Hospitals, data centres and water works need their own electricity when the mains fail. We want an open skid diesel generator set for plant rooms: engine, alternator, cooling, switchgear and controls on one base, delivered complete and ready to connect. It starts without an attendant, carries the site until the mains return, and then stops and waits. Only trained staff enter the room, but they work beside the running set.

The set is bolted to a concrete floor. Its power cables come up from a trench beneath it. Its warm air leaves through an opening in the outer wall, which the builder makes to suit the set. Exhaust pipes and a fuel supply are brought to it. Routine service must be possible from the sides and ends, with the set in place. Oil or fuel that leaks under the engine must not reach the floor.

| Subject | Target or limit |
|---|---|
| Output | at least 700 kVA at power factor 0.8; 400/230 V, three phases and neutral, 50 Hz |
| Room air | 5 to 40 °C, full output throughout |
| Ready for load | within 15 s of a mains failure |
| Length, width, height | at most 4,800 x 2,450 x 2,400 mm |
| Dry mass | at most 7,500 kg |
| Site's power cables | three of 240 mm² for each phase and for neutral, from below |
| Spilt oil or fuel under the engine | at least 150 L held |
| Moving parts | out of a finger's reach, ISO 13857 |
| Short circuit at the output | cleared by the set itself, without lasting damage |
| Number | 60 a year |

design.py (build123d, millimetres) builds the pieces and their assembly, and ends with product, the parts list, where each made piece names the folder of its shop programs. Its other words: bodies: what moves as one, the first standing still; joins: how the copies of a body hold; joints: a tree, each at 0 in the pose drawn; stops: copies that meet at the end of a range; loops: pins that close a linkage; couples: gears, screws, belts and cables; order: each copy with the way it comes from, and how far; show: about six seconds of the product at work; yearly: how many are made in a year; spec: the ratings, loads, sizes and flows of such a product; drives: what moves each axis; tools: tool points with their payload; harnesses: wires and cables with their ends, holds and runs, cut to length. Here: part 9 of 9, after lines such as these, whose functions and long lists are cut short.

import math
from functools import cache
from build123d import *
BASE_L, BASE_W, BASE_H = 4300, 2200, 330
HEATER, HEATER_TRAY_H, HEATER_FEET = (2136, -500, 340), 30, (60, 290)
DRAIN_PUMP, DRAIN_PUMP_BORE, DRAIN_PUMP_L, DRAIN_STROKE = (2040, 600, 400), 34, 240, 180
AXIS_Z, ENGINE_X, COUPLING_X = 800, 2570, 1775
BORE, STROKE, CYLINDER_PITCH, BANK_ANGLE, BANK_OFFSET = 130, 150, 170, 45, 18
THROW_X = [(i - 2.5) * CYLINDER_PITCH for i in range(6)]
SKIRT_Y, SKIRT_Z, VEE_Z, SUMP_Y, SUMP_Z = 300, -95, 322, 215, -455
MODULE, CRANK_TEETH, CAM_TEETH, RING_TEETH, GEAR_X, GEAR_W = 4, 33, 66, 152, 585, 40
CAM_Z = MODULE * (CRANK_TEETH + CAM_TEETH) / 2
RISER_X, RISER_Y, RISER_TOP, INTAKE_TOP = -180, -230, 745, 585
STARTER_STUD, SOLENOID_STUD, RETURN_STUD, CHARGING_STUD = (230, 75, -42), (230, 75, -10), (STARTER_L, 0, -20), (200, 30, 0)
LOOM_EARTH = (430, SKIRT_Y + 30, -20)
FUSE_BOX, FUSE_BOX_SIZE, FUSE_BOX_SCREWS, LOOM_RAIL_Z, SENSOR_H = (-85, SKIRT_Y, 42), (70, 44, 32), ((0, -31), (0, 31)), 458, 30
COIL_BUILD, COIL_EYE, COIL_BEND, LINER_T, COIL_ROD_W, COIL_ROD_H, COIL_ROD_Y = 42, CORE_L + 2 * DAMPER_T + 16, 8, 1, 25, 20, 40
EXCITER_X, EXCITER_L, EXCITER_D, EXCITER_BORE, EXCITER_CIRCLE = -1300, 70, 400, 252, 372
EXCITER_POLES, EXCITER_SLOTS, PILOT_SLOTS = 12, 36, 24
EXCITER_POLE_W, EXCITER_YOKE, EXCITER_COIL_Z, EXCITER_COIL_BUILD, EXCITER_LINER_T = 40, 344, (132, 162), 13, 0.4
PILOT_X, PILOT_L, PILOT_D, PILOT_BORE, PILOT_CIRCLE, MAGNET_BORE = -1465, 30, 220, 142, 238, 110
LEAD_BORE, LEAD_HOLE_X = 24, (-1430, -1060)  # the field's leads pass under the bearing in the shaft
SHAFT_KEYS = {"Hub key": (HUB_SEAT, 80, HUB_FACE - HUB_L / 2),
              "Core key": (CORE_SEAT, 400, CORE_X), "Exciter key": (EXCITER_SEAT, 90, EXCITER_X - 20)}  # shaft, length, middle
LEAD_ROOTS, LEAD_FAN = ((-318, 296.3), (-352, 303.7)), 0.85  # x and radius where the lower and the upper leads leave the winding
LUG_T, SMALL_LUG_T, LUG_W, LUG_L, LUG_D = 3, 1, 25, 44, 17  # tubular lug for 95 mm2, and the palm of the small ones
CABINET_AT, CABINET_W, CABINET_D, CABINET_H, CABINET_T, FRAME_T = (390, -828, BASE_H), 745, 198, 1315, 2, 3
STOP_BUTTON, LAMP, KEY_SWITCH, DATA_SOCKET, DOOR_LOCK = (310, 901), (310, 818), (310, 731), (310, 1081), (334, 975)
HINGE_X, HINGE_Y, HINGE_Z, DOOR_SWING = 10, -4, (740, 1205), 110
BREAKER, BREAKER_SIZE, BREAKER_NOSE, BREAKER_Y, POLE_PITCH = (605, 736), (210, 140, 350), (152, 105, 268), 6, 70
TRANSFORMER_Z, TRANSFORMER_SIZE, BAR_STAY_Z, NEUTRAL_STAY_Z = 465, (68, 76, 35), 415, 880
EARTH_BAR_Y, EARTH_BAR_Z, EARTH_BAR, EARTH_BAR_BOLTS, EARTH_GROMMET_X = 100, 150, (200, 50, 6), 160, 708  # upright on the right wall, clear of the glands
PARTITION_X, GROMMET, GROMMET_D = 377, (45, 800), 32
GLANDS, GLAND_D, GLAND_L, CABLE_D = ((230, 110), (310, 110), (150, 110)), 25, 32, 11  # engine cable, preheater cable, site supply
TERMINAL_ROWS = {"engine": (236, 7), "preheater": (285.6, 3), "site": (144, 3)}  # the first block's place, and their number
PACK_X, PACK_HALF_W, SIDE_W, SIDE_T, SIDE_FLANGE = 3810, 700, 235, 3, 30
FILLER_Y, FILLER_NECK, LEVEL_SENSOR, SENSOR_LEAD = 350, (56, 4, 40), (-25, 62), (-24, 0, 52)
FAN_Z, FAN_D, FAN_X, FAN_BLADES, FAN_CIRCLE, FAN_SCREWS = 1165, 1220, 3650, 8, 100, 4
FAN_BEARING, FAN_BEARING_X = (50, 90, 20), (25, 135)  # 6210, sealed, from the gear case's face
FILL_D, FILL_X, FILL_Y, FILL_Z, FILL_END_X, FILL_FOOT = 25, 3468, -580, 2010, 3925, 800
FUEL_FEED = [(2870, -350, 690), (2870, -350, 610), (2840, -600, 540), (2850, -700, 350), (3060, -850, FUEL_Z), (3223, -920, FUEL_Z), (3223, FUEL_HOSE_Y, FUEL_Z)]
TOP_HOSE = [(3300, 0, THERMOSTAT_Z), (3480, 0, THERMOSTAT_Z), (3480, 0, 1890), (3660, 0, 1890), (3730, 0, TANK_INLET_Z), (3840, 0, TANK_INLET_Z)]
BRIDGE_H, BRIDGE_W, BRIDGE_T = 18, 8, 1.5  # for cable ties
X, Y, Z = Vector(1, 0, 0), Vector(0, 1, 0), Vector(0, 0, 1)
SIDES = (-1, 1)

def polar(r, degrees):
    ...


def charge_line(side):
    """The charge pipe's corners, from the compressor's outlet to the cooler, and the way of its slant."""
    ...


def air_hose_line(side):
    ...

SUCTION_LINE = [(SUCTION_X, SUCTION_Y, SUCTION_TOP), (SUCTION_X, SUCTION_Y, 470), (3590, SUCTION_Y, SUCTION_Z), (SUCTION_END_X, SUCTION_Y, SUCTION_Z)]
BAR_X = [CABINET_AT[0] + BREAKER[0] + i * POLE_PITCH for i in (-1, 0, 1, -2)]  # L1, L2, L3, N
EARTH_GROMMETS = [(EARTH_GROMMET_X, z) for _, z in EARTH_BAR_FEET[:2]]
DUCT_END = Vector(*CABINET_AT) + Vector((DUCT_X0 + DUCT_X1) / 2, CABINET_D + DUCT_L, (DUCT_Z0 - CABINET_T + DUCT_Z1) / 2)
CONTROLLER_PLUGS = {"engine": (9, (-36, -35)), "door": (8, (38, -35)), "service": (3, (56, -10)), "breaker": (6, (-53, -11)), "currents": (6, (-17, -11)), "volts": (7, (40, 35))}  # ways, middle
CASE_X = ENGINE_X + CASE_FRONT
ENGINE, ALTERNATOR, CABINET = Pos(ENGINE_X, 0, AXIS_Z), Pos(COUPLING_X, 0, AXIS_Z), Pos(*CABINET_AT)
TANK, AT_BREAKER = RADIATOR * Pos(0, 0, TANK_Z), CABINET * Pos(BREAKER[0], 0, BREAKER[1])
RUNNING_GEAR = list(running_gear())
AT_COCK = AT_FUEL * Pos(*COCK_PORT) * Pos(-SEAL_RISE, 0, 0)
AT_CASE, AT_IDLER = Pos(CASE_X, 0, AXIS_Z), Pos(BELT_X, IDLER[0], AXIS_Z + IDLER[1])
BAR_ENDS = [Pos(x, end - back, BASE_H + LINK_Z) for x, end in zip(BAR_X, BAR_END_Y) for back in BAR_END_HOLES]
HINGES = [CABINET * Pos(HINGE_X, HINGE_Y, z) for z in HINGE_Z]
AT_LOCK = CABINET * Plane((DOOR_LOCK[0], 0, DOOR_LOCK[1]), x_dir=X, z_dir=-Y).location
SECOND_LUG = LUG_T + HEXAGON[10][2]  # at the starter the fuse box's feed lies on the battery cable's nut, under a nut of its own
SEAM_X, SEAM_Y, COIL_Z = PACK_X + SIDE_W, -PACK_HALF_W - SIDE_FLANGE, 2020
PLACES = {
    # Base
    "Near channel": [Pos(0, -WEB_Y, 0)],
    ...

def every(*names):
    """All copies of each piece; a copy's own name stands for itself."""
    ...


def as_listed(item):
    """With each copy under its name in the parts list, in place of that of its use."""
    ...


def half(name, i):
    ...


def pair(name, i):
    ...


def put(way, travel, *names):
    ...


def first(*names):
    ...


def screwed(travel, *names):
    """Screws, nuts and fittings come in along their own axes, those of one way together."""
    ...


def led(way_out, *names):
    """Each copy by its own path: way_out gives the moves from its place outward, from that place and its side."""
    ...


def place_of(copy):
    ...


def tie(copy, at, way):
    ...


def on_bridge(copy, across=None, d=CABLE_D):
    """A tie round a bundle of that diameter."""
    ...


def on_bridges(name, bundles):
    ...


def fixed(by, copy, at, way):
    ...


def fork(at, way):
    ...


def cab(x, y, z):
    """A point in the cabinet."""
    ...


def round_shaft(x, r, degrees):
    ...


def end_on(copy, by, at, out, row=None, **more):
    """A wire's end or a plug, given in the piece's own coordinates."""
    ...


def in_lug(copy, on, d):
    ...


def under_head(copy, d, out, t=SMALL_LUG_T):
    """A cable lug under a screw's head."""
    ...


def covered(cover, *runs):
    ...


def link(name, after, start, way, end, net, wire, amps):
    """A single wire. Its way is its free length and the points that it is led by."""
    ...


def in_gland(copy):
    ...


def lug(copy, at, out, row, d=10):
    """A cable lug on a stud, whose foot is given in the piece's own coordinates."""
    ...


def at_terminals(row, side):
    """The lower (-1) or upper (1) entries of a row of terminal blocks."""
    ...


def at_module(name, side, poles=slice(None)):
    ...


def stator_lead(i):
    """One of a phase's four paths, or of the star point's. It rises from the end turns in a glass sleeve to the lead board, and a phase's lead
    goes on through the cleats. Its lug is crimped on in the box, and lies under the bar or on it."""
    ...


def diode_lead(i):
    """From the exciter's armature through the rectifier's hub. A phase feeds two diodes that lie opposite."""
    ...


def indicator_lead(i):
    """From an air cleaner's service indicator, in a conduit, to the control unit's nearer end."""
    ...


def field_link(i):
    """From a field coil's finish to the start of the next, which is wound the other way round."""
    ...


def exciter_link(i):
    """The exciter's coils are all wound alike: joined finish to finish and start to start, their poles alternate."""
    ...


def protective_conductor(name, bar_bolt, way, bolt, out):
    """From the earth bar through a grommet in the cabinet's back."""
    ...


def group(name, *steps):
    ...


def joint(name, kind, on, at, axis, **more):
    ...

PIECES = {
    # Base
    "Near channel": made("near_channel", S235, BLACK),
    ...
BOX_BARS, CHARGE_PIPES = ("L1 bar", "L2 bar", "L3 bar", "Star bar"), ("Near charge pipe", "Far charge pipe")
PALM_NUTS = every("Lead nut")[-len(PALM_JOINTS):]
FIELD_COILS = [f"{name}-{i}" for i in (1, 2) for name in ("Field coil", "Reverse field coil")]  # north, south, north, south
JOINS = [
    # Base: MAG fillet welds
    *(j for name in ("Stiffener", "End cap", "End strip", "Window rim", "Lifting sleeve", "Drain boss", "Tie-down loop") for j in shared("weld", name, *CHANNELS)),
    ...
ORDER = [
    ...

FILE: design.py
    *led(lambda p, s: [Z * 90, X * math.copysign(40, CABINET_AT[0] + CABINET_W / 2 - p.X), -Y * 400], "Cabinet bolt"),
    {"put": every("Cabinet nut"), "path": [[0, 0, -100], [170, 0, 0], [0, -600, 0]]},
    *(put(Z, 300, copy) for copy in pair("Lead cleat", 0)),
    {"put": every("Cable lug")[::2], "path": [[-30, 0, 0], [0, 0, 300]]},
    put(Z, 300, "Lead cleat-3"),
    {"put": every(*BOX_BARS), "path": [[0, 0, 15], [0, -1100, 0]]},
    {"put": every("Cable lug")[1::2], "path": [[-30, 0, 0], [0, 0, 300]]},
    put(Z, 300, "Lead cleat-4"),
    put(Z, 300, "Cleat bolt"),
    *(step for i in range(3) for step in (
        group(f"load bar {i + 1}", first(f"Load bar-{i + 1}"), put(-Y, 150, f"Cable palm-{i + 1}"), *screwed(120, *pair("Palm bolt", i), *PALM_NUTS[2 * i:2 * i + 2]), put(Z, 150, f"Current transformer-{i + 1}")),
        put(-Y, 250, f"@load bar {i + 1}"))),
    group("neutral bar", first("Neutral bar"), put(-Y, 150, "Cable palm-4"), *screwed(120, *every("Palm bolt")[6:-3], *PALM_NUTS[6:])),
    put(-Y, 700, "@neutral bar"),
    put(-Y, 700, "Flexible link"),
    *screwed(250, *half("Terminal bolt", 0), *every("Palm bolt")[-3:], "Sensing screw", "Stay bolt", "Insulator bolt", *every("Lead bolt")[:8], "Lead bolt-13"),
    *led(lambda p, s: [Z * 45, Y * 60, Z * 300], *every("Lead bolt")[8:12]),
    *led(lambda p, s: [-Z * 20, X * math.copysign(POLE_PITCH / 2, DUCT_END.X - p.X), Y * (95 - p.Y), Z * 300], *every("Lead nut")[8:12]),
    *led(lambda p, s: [-Z * 28, Y * (95 - p.Y), Z * 300], *every("Lead nut")[:8]),
    {"put": ["Lead nut-13"], "path": [[0, 20, 0], [-40, 0, 0], [0, -250, 0]]},
    put(Z, 200, "Box lid"),
    put(X, 100, "Regulator cover"),
    put(-Y, 200, "Lower panel", "Breaker panel"),
    put(-Y, 200, "Escutcheon"),
    *screwed(40, *every("Panel screw")[4:-2], "Escutcheon screw"),
]

FRAME_EARTH, BASE_EARTH = (list((place_of(copy) * Pos(0, 0, -LUG_T)).position) for copy in ("Bond bolt-4", "Bond bolt-1"))
LEAD_D = 6
BESIDE_FILL = FILL_Y - (FILL_D + LEAD_D) / 2 - 0.2

PHASES, PHASE_COLOURS = ("L1", "L2", "L3", "N"), ("brown", "black", "grey", "blue")
FIELD_END = Vector(-COIL_EYE / 2 - COIL_BUILD, 60, 150)
EXCITER_START, EXCITER_FINISH = (Vector(EXCITER_L / 2 + 3 + EXCITER_LINER_T + EXCITER_COIL_BUILD, 0, z) for z in (143, 155))
SHAFT_HOLE_X = [COUPLING_X + x for x in LEAD_HOLE_X]
PUMPS = [(f"pump {6 * bank + i + 1}", bank, 5 - i if bank else i) for bank in (0, 1) for i in range(6)]  # each with its bank and its throw

# Supplies and their loads
#   400 V 3~ 1,170 A: stator winding > four leads a phase > bars 50 x 10 > flexible links > breaker > load bars; the star point goes out on the neutral bar;
#         an earth fault returns from the earth bar by two conductors, one to the alternator's frame and one by the base
#   65 V 3~: pilot winding > regulator board > exciter field, 4.5 A; exciter armature > six diodes > field coils, 94 A
#   24 V: two batteries > starter (9 kW) > fuse box > control unit > cabinet > control fuse > key switch > controller, breaker motor and lamp;
#         the charging alternator and the site's charger feed the batteries; the stop button cuts injection and trips the breaker
#   230 V 13 A from the site > site breaker > charger, and over the contactor, which opens while the set runs, > preheater and its pump
ALTERNATOR_WIRING = [
    *(stator_lead(i) for i in range(2 * len(BAR_ENDS))),
    *(diode_lead(i) for i in range(6)),
    *(field_link(i) for i in range(1, len(FIELD_COILS))),
    *(exciter_link(i) for i in range(1, EXCITER_POLES)),
    {"name": "Field leads", "after": "Rectifier circlip-1",  # set in resin where they enter and leave the shaft
     "ends": {"plus": under_head("Field lug screw-1", 6, Y - 3 * Z), "minus": under_head("Field lug screw-2", 6, Y + 3 * Z),
              "first": end_on(FIELD_COILS[0], "weld", FIELD_END, -X), "last": end_on(FIELD_COILS[-1], "weld", FIELD_END - Y * 2 * FIELD_END.Y, -X)},
     "holds": {"in": fixed("glue", "Rotor shaft-1", (SHAFT_HOLE_X[0] - 4, 28, AXIS_Z), -Y), "out": fixed("glue", "Rotor shaft-1", (SHAFT_HOLE_X[1] + 4, 55, AXIS_Z), Y),
               "band": fixed("tape", "Rotor shaft-1", round_shaft(SHAFT_HOLE_X[1] + 4, 72, 65), Vector(0, *polar(1, 155)))},
     "runs": [["plus", 95, "in"], ["minus", 95, "in"], ["in", 450, [SHAFT_HOLE_X[0] + 25, -3, AXIS_Z], [SHAFT_HOLE_X[1] - 15, -3, AXIS_Z], "out"], ["out", 125, round_shaft(720, 92, 18), "band", 150, round_shaft(712, 125, 85), "first"], ["out", 135, "last"]],
     "wires": [["F+", "plus.1", "first.1", "16 mm2 silicone red", 94], ["F-", "minus.1", "last.1", "16 mm2 silicone black", 94]]},
    {"name": "Regulator loom", "after": "Regulator board screw-5",
     "ends": {"pilot": end_on("Pilot winding-1", "weld", (-PILOT_L / 2 - 8, *polar(93, 65)), Vector(-0.2, *polar(1, 65)), Vector(0, *polar(1, 155)), pitch=4),
              "first": end_on("Exciter field coil-1", "weld", EXCITER_START, X),
              "last": end_on(f"Exciter field coil-{EXCITER_POLES}", "weld", EXCITER_START, X),
              "taps": end_on("Stator winding-1", "weld", (LEAD_ROOTS[0][0], *polar(LEAD_ROOTS[0][1], 74)), Z, X, pitch=6),
              **{name: {"board": "Regulator board-1", "ref": f"J{i}", "out": list(Z)} for i, name in enumerate(("supply", "field", "sensing"), 1)}},
     "holds": {"housing": fixed("tape", "Pilot housing-1", round_shaft(345, 148.5, 65), Vector(1, *polar(0.45, 65))), "core": fixed("tape", "Exciter field core-1", round_shaft(485, EXCITER_D / 2 + 4, 62), X),
               "vent": fork(round_shaft(565, 240, 60), Vector(1, *polar(1, 60))), **on_bridges("Box bridge", {1: 9, 2: 11, 3: 7, 4: 9})},
     "runs": [*covered("sleeve", ["pilot", 110, round_shaft(290, 138, 65), "housing", 180, round_shaft(388, 190, 65), round_shaft(412, 218, 64), "core", 95, "vent", 180, round_shaft(620, 310, 60), "box bridge 4",
                                  375, [755, 140, 1125], [755, 95, 1170], [775, 115, 1265], "box bridge 2", 250, [990, 205, 1310], "box bridge 1"],
                       ["taps", 315, [745, 85, 1170], [775, 105, 1270], "box bridge 2"], ["box bridge 2", 230, [1000, 150, 1310], "box bridge 3"]),
              ["first", 165, "vent"], ["last", 120, "vent"],
              ["box bridge 1", 150, [1038, 205, 1485], "supply"], ["box bridge 1", 150, [1038, 235, 1485], "field"], ["box bridge 3", 145, [1038, 152, 1485], "sensing"]],
     "wires": [*([f"P{i}", f"pilot.{i}", f"supply.{i}", "1.5 mm2 silicone white", 6] for i in (1, 2, 3)),
               ["FIELD_MINUS", "last.1", "field.1", "1.5 mm2 silicone black", 4.5], ["FIELD_PLUS", "first.1", "field.2", "1.5 mm2 silicone red", 4.5],
               *([PHASES[i], f"taps.{i + 1}", f"sensing.{i + 1}", f"1.5 mm2 silicone {PHASE_COLOURS[i]}", 0.01] for i in range(3))]},
]

ENGINE_WIRING = [
    {"name": "Injection loom", "after": "Fuse box-1",
     "ends": {**{f"bank {bank}": end_on("Control unit-1", "Deutsch 12", (196, y, 252), X, Y, keyed=f"key {'AB'[bank]}") for bank, y in enumerate((-25, 25))},
              "unit": end_on("Control unit-1", "Deutsch 2", (196, 70, 252), X, Y), "coolant": end_on("Sensor-3", "Deutsch 2", Z * SENSOR_H, Z, X),
              **{name: end_on(f"Injection pump-{i + 1}", "Superseal 2", (40, -50, VEE_Z + 68), Z, Y, keyed="by its branch's length") for i, (name, *_) in enumerate(PUMPS)}},
     "holds": {"plugs": fork((2890, 10, 1580), X - Z), "front": fork((2960, 0, 1410), -Z),
               **{f"rail {i}": tie("Loom rail-1", (ENGINE_X + THROW_X[0] + (i + 1) * CYLINDER_PITCH / 2, 0, AXIS_Z + LOOM_RAIL_Z + 4 + 0.4 * i), -X) for i in range(9)}},
     "runs": covered("braid", ["bank 0", 130, "plugs"], ["bank 1", 125, "plugs"], ["unit", 140, "plugs"], ["plugs", 200, "front", 180, [2955, 0, 1300], "rail 8"], ["front", 140, [2995, 0, 1360], "coolant"],
                     *([f"rail {i + 1}", CYLINDER_PITCH / 2, f"rail {i}"] for i in range(8)),
                     *([f"rail {2 * throw}", (115, 150)[bank], name] if throw < 5 else ["front", 220, name] for name, bank, throw in PUMPS)),
     "wires": [*([f"{name.upper()} {pole}", f"bank {bank}.{2 * throw + k}", f"{name}.{k}", f"1 mm2 {colour}", 1.5] for name, bank, throw in PUMPS for k, pole, colour in ((1, "+", "white"), (2, "-", "grey"))),
               ["COOLANT", "unit.1", "coolant.1", "0.75 mm2 green", 0.01], ["SENSOR_0V", "unit.2", "coolant.2", "0.75 mm2 brown", 0.01]]},
    {"name": "Engine loom",
     "ends": {"unit": end_on("Control unit-1", "Deutsch 8", (-104, 75, 252), -X, Y),
              "speed": end_on("Sensor-1", "Deutsch 2", Z * SENSOR_H, Z, X), "oil": end_on("Sensor-2", "Deutsch 3", Z * SENSOR_H, Z, X),
              "solenoid": lug("Starter-1", SOLENOID_STUD, Y + Z, X, 6), "block": lug("Cylinder block-1", LOOM_EARTH, -Z, Y),
              "charging": lug("Charging alternator-1", CHARGING_STUD, Y - Z, X, 8),
              "fuse 15": end_on("Fuse box-1", "screw", (-FUSE_BOX_SIZE[0] / 2, 16, 10), -X), "fuse 60": end_on("Fuse box-1", "screw", (FUSE_BOX_SIZE[0] / 2, 16, 0), X)},
     "holds": on_bridges("Harness bridge", dict.fromkeys(range(3, 11), 10)),
     "runs": [*covered("braid", ["unit", 430, [2340, 130, 1590], [2270, 200, 1450], "harness bridge 3", 470, [2050, 225, 1385], [1975, 215, 1260], "harness bridge 4",
                                 410, [1985, 400, 1010], [2010, 380, 910], "harness bridge 5", 185, "harness bridge 6",
                                 435, [2410, 335, 800], [2460, 335, 690], [2520, 270, 650], "harness bridge 7", 230, "harness bridge 8", 230, "harness bridge 9",
                                 380, [3180, 260, 640], [3255, 320, 700], "harness bridge 10", 350, [3300, 500, 760], [3410, 490, 775], "charging"]),
              ["harness bridge 4", 265, [1950, 430, 1020], "speed"], ["harness bridge 5", 285, [2200, 420, 860], [2175, 490, 815], "solenoid"],
              ["harness bridge 6", 180, [2375, 380, 885], "oil"], ["harness bridge 6", 140, "fuse 15"],
              ["fuse 60", 345, [2560, 330, 790], [2510, 330, 690], "harness bridge 7"], ["harness bridge 9", 235, [2990, 300, 660], [3000, 338, 715], "block"]],
     "wires": [["+24V", "fuse 15.1", "unit.1", "2 mm2 red", 12], ["0V", "block.1", "unit.2", "2 mm2 black", 12], ["START", "unit.3", "solenoid.1", "1.5 mm2 yellow", 3],
               ["SPEED+", "unit.4", "speed.1", "0.75 mm2 white", 0.01], ["SPEED-", "unit.5", "speed.2", "0.75 mm2 grey", 0.01],
               ["SENSOR_5V", "unit.6", "oil.1", "0.75 mm2 orange", 0.01], ["OIL", "unit.7", "oil.2", "0.75 mm2 green", 0.01], ["SENSOR_0V", "unit.8", "oil.3", "0.75 mm2 brown", 0.01],
               ["CHARGE", "charging.1", "fuse 60.1", "16 mm2 silicone red", 55]]},
    link("Fuse box feed", "Fuse box-1", lug("Starter-1", Vector(*STARTER_STUD) + X * SECOND_LUG, Y, X), [445, [2220, 520, 750], [2340, 450, 800], [2390, 340, 825]],
         end_on("Fuse box-1", "screw", (-FUSE_BOX_SIZE[0] / 2, 16, -10), -X), "+24V", "16 mm2 silicone red", 55),
]

CONTROL_WIRE = "0.75 mm2 flex blue"
CABINET_WIRING = [
    link("Door strap", "Hinge door leaf-2", lug("Earth stud-1", Z, -Z, X, 6), [260, cab(55, 55, 1120)], lug("Earth stud-3", Z, -Z, Y, 6), "PE", "6 mm2 flex green-yellow", 0),
    {"name": "Service lead", "after": "Tongue screw-1",
     "ends": {"plug": {"board": "Controller board-1", "ref": "J3"}, "socket": end_on("Data socket-1", "solder", -Z * 30, -Z, Y, pitch=4)},
     "runs": covered("twisted", ["plug", 135, cab(272, 70, 1077), "socket"]),
     "wires": [[net, f"plug.{i}", f"socket.{i}", f"0.5 mm2 flex {colour}", 0.05] for i, (net, colour) in enumerate((("CAN_H", "white"), ("CAN_L", "brown"), ("0V", "grey")), 1)]},
    {"name": "Door loom", "after": "Tongue screw-1",
     "ends": {"plug": {"board": "Controller board-1", "ref": "J2"},
              **{name: end_on(copy, "ferrule", (0, 0, -depth), -Z, X, pitch=4) for name, copy, depth in (("stop", "Stop body-1", 48), ("lamp", "Lamp-1", 40), ("key", "Key switch body-1", 48))}},
     "holds": on_bridges("Door bridge", {2: 8, 3: 6, 4: 4}),
     "runs": [*covered("ties", ["plug", 145, cab(230, 55, 1015), "door bridge 2", 85, "door bridge 3", 85, "door bridge 4"]),
              *([f"door bridge {i}", 130, cab(280, 75, z), name] for i, name, (_, z) in ((2, "stop", STOP_BUTTON), (3, "lamp", LAMP), (4, "key", KEY_SWITCH)))],
     "wires": [[net, f"plug.{i}", pin, CONTROL_WIRE, amps] for i, (net, pin, amps) in enumerate((
         ("+24V", "key.1", 3), ("KEY", "key.2", 3), ("KEY", "stop.1", 0.1), ("STOP", "stop.2", 0.1), ("KEY", "stop.3", 0.2), ("UVR", "stop.4", 0.2), ("LAMP", "lamp.1", 0.02), ("0V", "lamp.2", 0.02)), 1)]},
    {"name": "Control loom", "after": "Cabinet nut-4",
     "ends": {**{name: {"board": "Controller board-1", "ref": f"J{i}", "keyed": "coding pins"} for i, name in enumerate(CONTROLLER_PLUGS, 1) if name not in ("door", "service")},
              **{f"{row} strip": at_terminals(row, 1) for row in TERMINAL_ROWS},
              **{f"{name} {word}": at_module(module, side) for name, module in (("fuses", "Sensing fuses"), ("fuse", "Control fuse"), ("site", "Site breaker"), ("contactor", "Heater contactor"))
                 for word, side in (("below", -1), ("above", 1))},
              "charger below": at_module("Battery charger", -1, slice(2)), "charger above": at_module("Battery charger", 1, slice(2)),
              "earth": lug("Earth stud-2", Z, X + Z, -Y, 6),
              "operator": end_on("Breaker-1", "pluggable 5.08 6", (-BREAKER_SIZE[0] / 2, GROMMET[0], GROMMET[1] - BREAKER[1]), -X, Z, fitted_in_place=True),
              **{f"ct {i}": end_on(f"Current transformer-{i}", "ferrule", (0, -TRANSFORMER_SIZE[1] / 2, TRANSFORMER_SIZE[2] / 2), Z, X, pitch=12) for i in (1, 2, 3)},
              **{f"bar {net}": under_head(f"Sensing screw-{i}", 6, Z) for i, net in enumerate(PHASES, 1)}},
     "holds": {"plugs": fork(cab(110, 60, 1015), -X - Z), **on_bridges("Door bridge", {1: 18}), **on_bridges("Cabinet bridge", {1: 18, 2: 14, 3: 12, 4: 10, 5: 9, 6: 14, 7: 13, 8: 9, 9: 9}),
               "bay": fork(cab(PARTITION_X + 14, *GROMMET), X),
               **{f"over {i}": fixed("tape", "Breaker-1", (AT_BREAKER * Pos((i - 2) * POLE_PITCH - 28, 30, BREAKER_SIZE[2] / 2 + 4.5)).position, X) for i in (1, 2, 3)},
               **{f"under {i}": fixed("tape", copy, (place_of(copy) * Pos(-26, -TRANSFORMER_SIZE[1] / 2 - 14.5, -10)).position, X) for i, copy in enumerate(every("Current transformer"), 1)}},
     "runs": [["engine", 70, "plugs"], ["breaker", 80, "plugs"], ["currents", 100, "plugs"], ["volts", 180, "plugs"],
              *covered("spiral", ["plugs", 110, "door bridge 1", 470, cab(75, 60, 790), cab(140, 130, 745), "cabinet bridge 1"]),
              *covered("ties", ["cabinet bridge 1", 155, "cabinet bridge 2", 200, "cabinet bridge 3", 110, "cabinet bridge 6", 88, "cabinet bridge 7"],
                       ["cabinet bridge 2", 90, "cabinet bridge 4", 88, "cabinet bridge 5"], ["cabinet bridge 1", 215, cab(320, 110, 800), cab(350, *GROMMET), "bay"],
                       ["bay", 305, "cabinet bridge 8", 140, "under 1", POLE_PITCH, "under 2", POLE_PITCH, "under 3"],
                       ["bay", 125, "cabinet bridge 9", 145, cab(430, 35, 950), "over 1", POLE_PITCH, "over 2", POLE_PITCH, "over 3"], ["bay", 105, "operator"]),
              *([f"cabinet bridge {i}", *way, name] for i, *way, name in (
                  (2, 135, "contactor above"), (4, 90, "site above"), (4, 110, "fuse above"), (5, 90, "charger above"), (5, 140, "fuses above"),
                  (3, 105, cab(322, 150, 462), "contactor below"), (3, 185, cab(345, 140, 440), cab(300, 140, 400), "preheater strip"),
                  (6, 110, cab(258, 152, 440), "site below"), (6, 135, cab(240, 145, 440), "fuse below"), (6, 85, "engine strip"),
                  (7, 100, "charger below"), (7, 145, "fuses below"), (7, 95, "site strip"), (7, 120, "earth"), (9, 195, cab(420, 50, 1010), cab(455, 75, 1020), "bar N"))),
              *([f"under {i}", 135, cab(x - CABINET_AT[0] + 5, 25, 475), cab(x - CABINET_AT[0], 38, 515), f"ct {i}"] for i, x in enumerate(BAR_X[:3], 1)),
              *([f"over {i}", 165, cab(x - CABINET_AT[0], 45, 970), cab(x - CABINET_AT[0], 70, 1012), f"bar L{i}"] for i, x in enumerate(BAR_X[:3], 1))],
     "wires": [["+24V", "engine strip.1", "fuse below.1", "1.5 mm2 flex red", 3], ["+24V", "charger below.1", "fuse below.1", "1.5 mm2 flex red", 3],
               ["0V", "charger below.2", "engine strip.2", "1.5 mm2 flex blue", 3], ["+24V", "fuse above.1", "engine.1", "0.75 mm2 flex red", 3],
               *([net, f"engine.{i}", f"engine strip.{i}", CONTROL_WIRE, amps] for i, net, amps in ((2, "0V", 3), (3, "RUN", 0.01), (4, "STOP", 0.01))),
               ["KEY", "engine.8", "contactor above.3", CONTROL_WIRE, 0.2], ["HEAT_OFF", "engine.9", "contactor below.3", CONTROL_WIRE, 0.2],
               *([net, f"breaker.{i}", f"operator.{i}", CONTROL_WIRE, 2.4 if i < 3 else 0.2] for i, net in enumerate(("KEY", "0V", "CLOSE", "OPEN", "UVR", "CLOSED"), 1)),
               *([net, f"currents.{2 * i + k - 2}", f"ct {i}.{k}", "1.5 mm2 flex white", 4.7] for i in (1, 2, 3) for k, net in ((1, f"CT{i}"), (2, "0V"))),
               *(wire for i, (net, colour) in enumerate(zip(PHASES, PHASE_COLOURS), 1) for wire in (
                   [net, f"bar {net}.1", f"fuses below.{i}", f"2.5 mm2 silicone {colour}", 0.01], [net, f"fuses above.{i}", f"volts.{2 * i - 1}", f"0.75 mm2 flex 600 V {colour}", 0.01])),
               *(wire for i, pole, colour in ((1, "L", "brown"), (2, "N", "blue")) for wire in (
                   [f"SITE_{pole}", f"site strip.{i}", f"site below.{i}", f"4 mm2 flex {colour}", 13.5], [f"AUX_{pole}", f"site above.{i}", f"contactor above.{i}", f"4 mm2 flex {colour}", 13],
                   [f"AUX_{pole}", f"site above.{i}", f"charger above.{i}", f"2.5 mm2 flex {colour}", 0.5], [f"HEAT_{pole}", f"contactor below.{i}", f"preheater strip.{i}", f"4 mm2 flex {colour}", 13])),
               *(["PE", f"{row} strip.3", "earth.1", "4 mm2 flex green-yellow"] for row in ("site", "preheater"))],
     "cables": [{"kind": "3x0.5 screened twisted cable", "d": 5.5, "from": "engine", "to": "engine strip",
                 "cores": [["CAN_H", "5", "5", "white", 0.05], ["CAN_L", "6", "6", "brown", 0.05], ["0V>CAN_0V", "7", "7", "grey", 0.05]]}]},
]

HARNESSES = [
    *ALTERNATOR_WIRING,
    *ENGINE_WIRING,
    *CABINET_WIRING,
    *(indicator_lead(i) for i in range(2)),
    {"name": "Earth bond", "after": "Foot bolt-4",
     "ends": {"frame": {"on": "Bond bolt-4", "by": "ring M12", "at": FRAME_EARTH, "out": list(-Y), "row": list(X)},
              "base": {"on": "Bond bolt-1", "by": "ring M12", "at": BASE_EARTH, "out": list(-X), "row": list(Z)}},
     "runs": [["frame", 410, [1396, -510, 440], [1390, -550, 330], [1410, -578, 250], "base"]],
     "wires": [["PE", "frame.1", "base.1", "120 mm2 green-yellow"]]},
    protective_conductor("Base earth", "Terminal bolt-4", [350, cab(EARTH_GROMMET_X, CABINET_D, EARTH_GROMMETS[0][1])], "Bond bolt-2", Z),
    protective_conductor("Frame earth", "Terminal bolt-5", [390, cab(EARTH_GROMMET_X, CABINET_D, EARTH_GROMMETS[1][1])], "Bond bolt-3", -Y),
    {"name": "Starter cable",
     "ends": {"battery": in_lug("Battery lug-3", "Plus clamp-2", 10), "starter": in_lug("Battery lug-5", "Starter-1", 10)},
     "runs": [["battery", 530, [2160, 690, 460], [2170, 490, 600], "starter"]],
     "wires": [["+24V", "battery.1", "starter.1", "95 mm2 red", 55]]},
    {"name": "Battery link",
     "ends": {"plus": in_lug("Battery lug-1", "Plus clamp-1", 10), "minus": in_lug("Battery lug-4", "Minus clamp-2", 10)},
     "runs": [["plus", 795, [2500, 770, 430], "minus"]],
     "wires": [["+12V", "plus.1", "minus.1", "95 mm2 black", 55]]},
    {"name": "Battery return",  # the starter's flange bonds it to the block
     "ends": {"battery": in_lug("Battery lug-2", "Minus clamp-1", 10), "starter": in_lug("Battery lug-6", "Starter-1", 10)},
     "runs": [["battery", 1015, [2780, 720, 460], [2520, 660, 450], [2330, 520, 470], [2315, 390, 610], "starter"]],
     "wires": [["0V", "battery.1", "starter.1", "95 mm2 black", 55]]},
    {"name": "Preheater cable", "after": "Box lid-1",
     "ends": {"strip": at_terminals("preheater", -1),
              "heater": {"on": "Preheater-1", "by": "lead", "at": [HEATER[0] - 15, HEATER[1] - 85, HEATER[2] + 40], "out": list(-Y)}},
     "holds": {"gland": in_gland("Cable gland-2"), "foot": on_bridge("Tie bridge-1"), "left lip": on_bridge("Tie bridge-6", X), "right lip": on_bridge("Tie bridge-7", X)},
     "runs": [["strip", 290, [685, -700, 560], [700, -710, 470], "gland", 520, [750, -520, 435], [950, -485, 425], "foot",
               675, [1290, -485, 395], [1510, -510, 355], [1630, -550, 300], [1720, -578, 255], "left lip", 124, "right lip",
               400, [1990, -605, 250], [2070, -650, 275], [2115, -665, 350], "heater"]],
     "cables": [{"kind": "3x2.5 white cable", "d": CABLE_D, "from": "strip", "to": "heater",
                 "cores": [["HEAT_L", "1", "1", "brown", 13], ["HEAT_N", "2", "2", "blue", 13], ["PE", "3", "3", "green-yellow"]]}]},
    {"name": "Engine cable", "after": "Box lid-1",
     "ends": {"unit": {"on": "Control unit-1", "by": "M23 7", "at": [ENGINE_X - 104, -60, AXIS_Z + INTAKE_TOP + 252], "out": list(-X)},
              "strip": at_terminals("engine", -1)},
     "holds": {"eye": on_bridge("Harness bridge-1"), "housing": on_bridge("Harness bridge-2"), "gland": in_gland("Cable gland-1"),
               **{f"base {i}": on_bridge(f"Tie bridge-{i}") for i in range(2, 6)}},
     "runs": [["unit", 665, [2300, -50, 1600], [2150, 40, 1535], [2030, 130, 1420], "eye", 580, [1990, 200, 1185], [1900, 330, 1150], [1850, 380, 1050], "housing",
               995, [1820, 410, 860], [1720, 440, 720], [1690, 430, 400], [1680, 300, 235], "base 5", 650, [1660, -150, 225], [1560, -270, 255], "base 4", 465, "base 3",
               475, [780, -250, 275], [650, -260, 325], "base 2", 265, [620, -490, 385], "gland", 290, [622, -710, 470], [640, -700, 560], "strip"]],
     "cables": [{"kind": "7x1.5 cable", "d": CABLE_D, "from": "unit", "to": "strip",
                 "cores": [["+24V", "1", "1", "red", 8], ["0V", "2", "2", "black", 8], ["RUN", "3", "3", "violet", 0.1], ["STOP", "4", "4", "orange", 0.1],
                           ["CAN_H", "5", "5", "white", 0.05], ["CAN_L", "6", "6", "brown", 0.05], ["CAN_0V", "7", "7", "grey", 0.05]]}]},
    {"name": "Level sensor lead",  # its spare length hangs in a coil on the pack's side
     "ends": {"sensor": {"on": "Level sensor-1", "by": "lead", "at": list((place_of("Level sensor-1") * Pos(*SENSOR_LEAD)).position), "out": list(-X)},
              "unit": {"on": "Control unit-1", "by": "Deutsch 3", "at": [ENGINE_X + 196, -90, AXIS_Z + INTAKE_TOP + 252], "out": list(X)}},
     "holds": {**{f"coil {i + 1}": tie("Tie bridge-8", (SEAM_X - SIDE_T - BRIDGE_H + BRIDGE_T / 2, SEAM_Y - LEAD_D / 2 - 0.2, COIL_Z + 8 * (1.5 - i)), -X) for i in range(4)},
               "pipe top": tie("Fill pipe-1", (3620, BESIDE_FILL, FILL_Z), -X), "pipe side": tie("Fill pipe-1", (FILL_X, BESIDE_FILL, 1870), -Z)},
     "runs": [["sensor", 100, "coil 1",
               1140, [3980, -745, 1980], [3975, -750, 1700], [3940, -750, 1600], [4010, -750, 1555], [4070, -750, 1620], [4110, -745, 1900], [4095, -738, 2000], "coil 2",
               830, [3970, -752, 1990], [3925, -762, 1890], [3950, -762, 1750], [4030, -762, 1710], [4090, -762, 1760], [4095, -755, 1970], "coil 3",
               595, [3995, -760, 1970], [3990, -775, 1850], [4020, -775, 1765], [4065, -775, 1820], [4080, -765, 1960], "coil 4",
               480, [3960, -722, 1980], [3870, -738, 1972], [3780, -735, 1970], [3700, -620, 2000], "pipe top", 250, [3500, -596, 1980], "pipe side",
               1060, [3440, -570, 1740], [3350, -465, 1660], [3050, -250, 1560], [2880, -110, 1615], "unit"]],
     "cables": [{"kind": "3x0.75 cable", "d": LEAD_D, "from": "sensor", "to": "unit",
                 "cores": [["+24V", "1", "1", "brown", 0.05], ["0V", "2", "2", "blue", 0.05], ["LEVEL", "3", "3", "black", 0.01]]}]},
]

product = {
    "name": "Open skid diesel generator set, 810 kVA",
    "yearly": 60,
    "pieces": PIECES,
    "bodies": as_listed({
        "frame": every("Near channel"),
        "crank": every("Crankshaft", "Crank key", "Crank gear", "Crank pulley", "Flywheel", "Starter ring", "Disc washer", "Disc bolt", "Coupling disc", "Disc clamp", "Hub bolt", "Coupling hub",
                       *SHAFT_KEYS, "Rotor shaft", "Rotor fan", "Rotor fan bolt", "Rotor core", "Damper plate", "Damper bar", "Coil rod", "Pole liner", *FIELD_COILS, "Vee block", "Vee block screw",
                       "Rotor bearing inner", "Bearing circlip", "Exciter armature core", "Armature insulation", "Exciter armature winding", "Armature band", "Rectifier hub", "Rectifier circlip",
                       "Diode plate", "Diode plate screw", "Diode plate nut", "Field lug screw", "Plus diode", "Minus diode", "Varistor", "Varistor screw", "Pilot hub", "Pilot magnet", "Pilot circlip"),
        "camshaft": every("Camshaft", "Cam gear"),
        **{f"piston {i + 1}": [copy] for i, copy in enumerate(every("Piston"))},
        **{f"rod {i + 1}": [copy] for i, copy in enumerate(every("Connecting rod"))},
        "fan": every("Fan shaft", "Fan bearing inner", "Fan inner sleeve", "Fan shaft cap", "Fan cap screw", "Fan pulley", "Fan spacer", "Fan", "Fan screw"),
        "idler": every("Idler pulley", "Idler bearing outer", "Idler circlip"),
        "door": every("Door", "Hinge door leaf", "Door bridge", "Earth stud-3", "Earth stud nut-3", "Stop body", "Key switch body", "Lamp", "Data socket", "Lock body", "Device nut",
                      "Controller case", "Display", "Keypad", "Controller board", "Controller cover", "Controller cover screw", "Controller screw"),
        "lock": every("Lock insert", "Lock tongue", "Tongue screw"),
        "stop button": every("Stop head"),
        "key": every("Switch key"),
        "charging lever": every("Charging lever"),
        "fuel cock": every("Fuel cock lever"),
        "coolant cock": every("Coolant cock lever"),
        "drain pump": every("Drain plunger"),
    }),
    "joins": as_listed(JOINS),
    "joints": [
        joint("crank", "hinge", "frame", ENGINE.position, X),
        joint("camshaft", "hinge", "frame", (ENGINE_X, 0, AXIS_Z + CAM_Z), X),
        joint("fan", "hinge", "frame", (CASE_X + sum(FAN_BEARING_X) / 2, 0, FAN_Z), X),
        joint("idler", "hinge", "frame", AT_IDLER.position, X),
        *(joint(f"piston {i + 1}", "slide", "frame", eye, axis) for i, (_, eye, axis) in enumerate(RUNNING_GEAR)),
        *(joint(f"rod {i + 1}", "hinge", f"piston {i + 1}", eye, X) for i, (_, eye, _) in enumerate(RUNNING_GEAR)),
        joint("door", "hinge", "frame", HINGES[0].position, -Z, range=[0, DOOR_SWING], after={"lock": 90}, holds_by="hand"),
        joint("lock", "hinge", "door", AT_LOCK.position, Y, range=[0, 90], holds_by=["Lock body-1", "Lock insert-1"]),
        joint("stop button", "slide", "door", PLACES["Stop head"][0].position, Y, range=[0, 5], holds_by=["Stop body-1", "Stop head-1"]),
        joint("key", "hinge", "door", PLACES["Switch key"][0].position, Y, range=[0, 90], holds_by=["Key switch body-1", "Switch key-1"]),
        joint("charging lever", "hinge", "frame", PLACES["Charging lever"][0].position, X, range=[0, 60], holds_by=["Breaker-1", "Charging lever-1"]),
        joint("fuel cock", "hinge", "frame", PLACES["Fuel cock lever"][0].position, -Z, range=[0, 90], holds_by=["Fuel cock-1", "Fuel cock lever-1"]),
        joint("coolant cock", "hinge", "frame", PLACES["Coolant cock lever"][0].position, X, range=[0, 90], holds_by=["Coolant cock-1", "Coolant cock lever-1"]),
        joint("drain pump", "slide", "frame", DRAIN_PUMP, Z, range=[0, DRAIN_STROKE], holds_by="hand"),
    ],
    "stops": [
        {"joint": "door", "at": 0, "between": ["Door-1", "Cabinet frame-1"]},
        {"joint": "door", "at": DOOR_SWING, "between": ["Hinge door leaf-1", "Hinge frame leaf-1"]},
    ],
    "loops": [{"between": [f"rod {i + 1}", "crank"], "at": list(pin), "axis": list(X)} for i, (pin, _, _) in enumerate(RUNNING_GEAR)],
    "couples": [
        {"follows": "camshaft", "drive": "crank", "ratio": -CRANK_TEETH / CAM_TEETH, "between": ["Cam gear-1", "Crank gear-1"]},
        {"follows": "fan", "drive": "crank", "between": ["Fan pulley-1", "Crank pulley-1"], "belt": "Fan belt-1"},
        {"follows": "idler", "drive": "crank", "between": ["Idler pulley-1", "Crank pulley-1"], "belt": "Fan belt-1"},
    ],
    # 710 kW at 1,500 rpm, and a tenth more for one hour in twelve
    "drives": [{"joint": "crank", "by": ["Cylinder block-1", "Crankshaft-1"], "rated": 4520, "peak": 4970, "speed": 9000, "brake": False}],
    "tools": [],
    "harnesses": as_listed(HARNESSES),
    "order": as_listed(ORDER),
    "show": [
        {"move": {"key": 90}, "seconds": 0.5},
        {"move": {"charging lever": 60}, "seconds": 0.4},
        {"move": {"charging lever": 0}, "seconds": 0.3},
        {"move": {"crank": 720}, "seconds": 3.5, "steady": True},
        {"move": {"lock": 90}, "seconds": 0.3},
        {"move": {"door": 100}, "seconds": 1},
    ],
    "spec": {
        "size": [BASE_L, BASE_W, None],
        "grams": 6500000,
        "volts": 400, "amps": 1170, "hz": 50, "watts": 648000, "ka": 10, "watts_lost": 35000, "cooling": "IC01", "ip": "IP21", "hot": {"Preheater-1": 80},
        "mates": [["Flywheel housing-1", "SAE housing 0"], ["Adaptor-1", "SAE adaptor 0"], ["Flywheel-1", "SAE flywheel 18"], ["Coupling disc-3", "SAE disc 18"],
                  ["Load bar-1", "bar end 50"], ["Door-1", "22 mm hole"], ["Battery-1", "battery post +"]],
        "flows": [
            {"of": "coolant", "bar": 0.7, "in": list(TOP_HOSE[0]), "out": list(SUCTION_LINE[0]), "bore": 15},
            *({"of": "air", "bar": 2.3, "in": list(charge_line(s)[0]), "out": list(air_hose_line(s)[0]), "bore": 13} for s in SIDES),
            {"of": "diesel", "bar": 0.5, "in": list((AT_COCK * Pos(-80, 0, 0)).position), "out": list(FUEL_FEED[0]), "open": {"fuel cock": 0}, "shut": {"fuel cock": 90}, "bore": 8},
        ],
    },
}
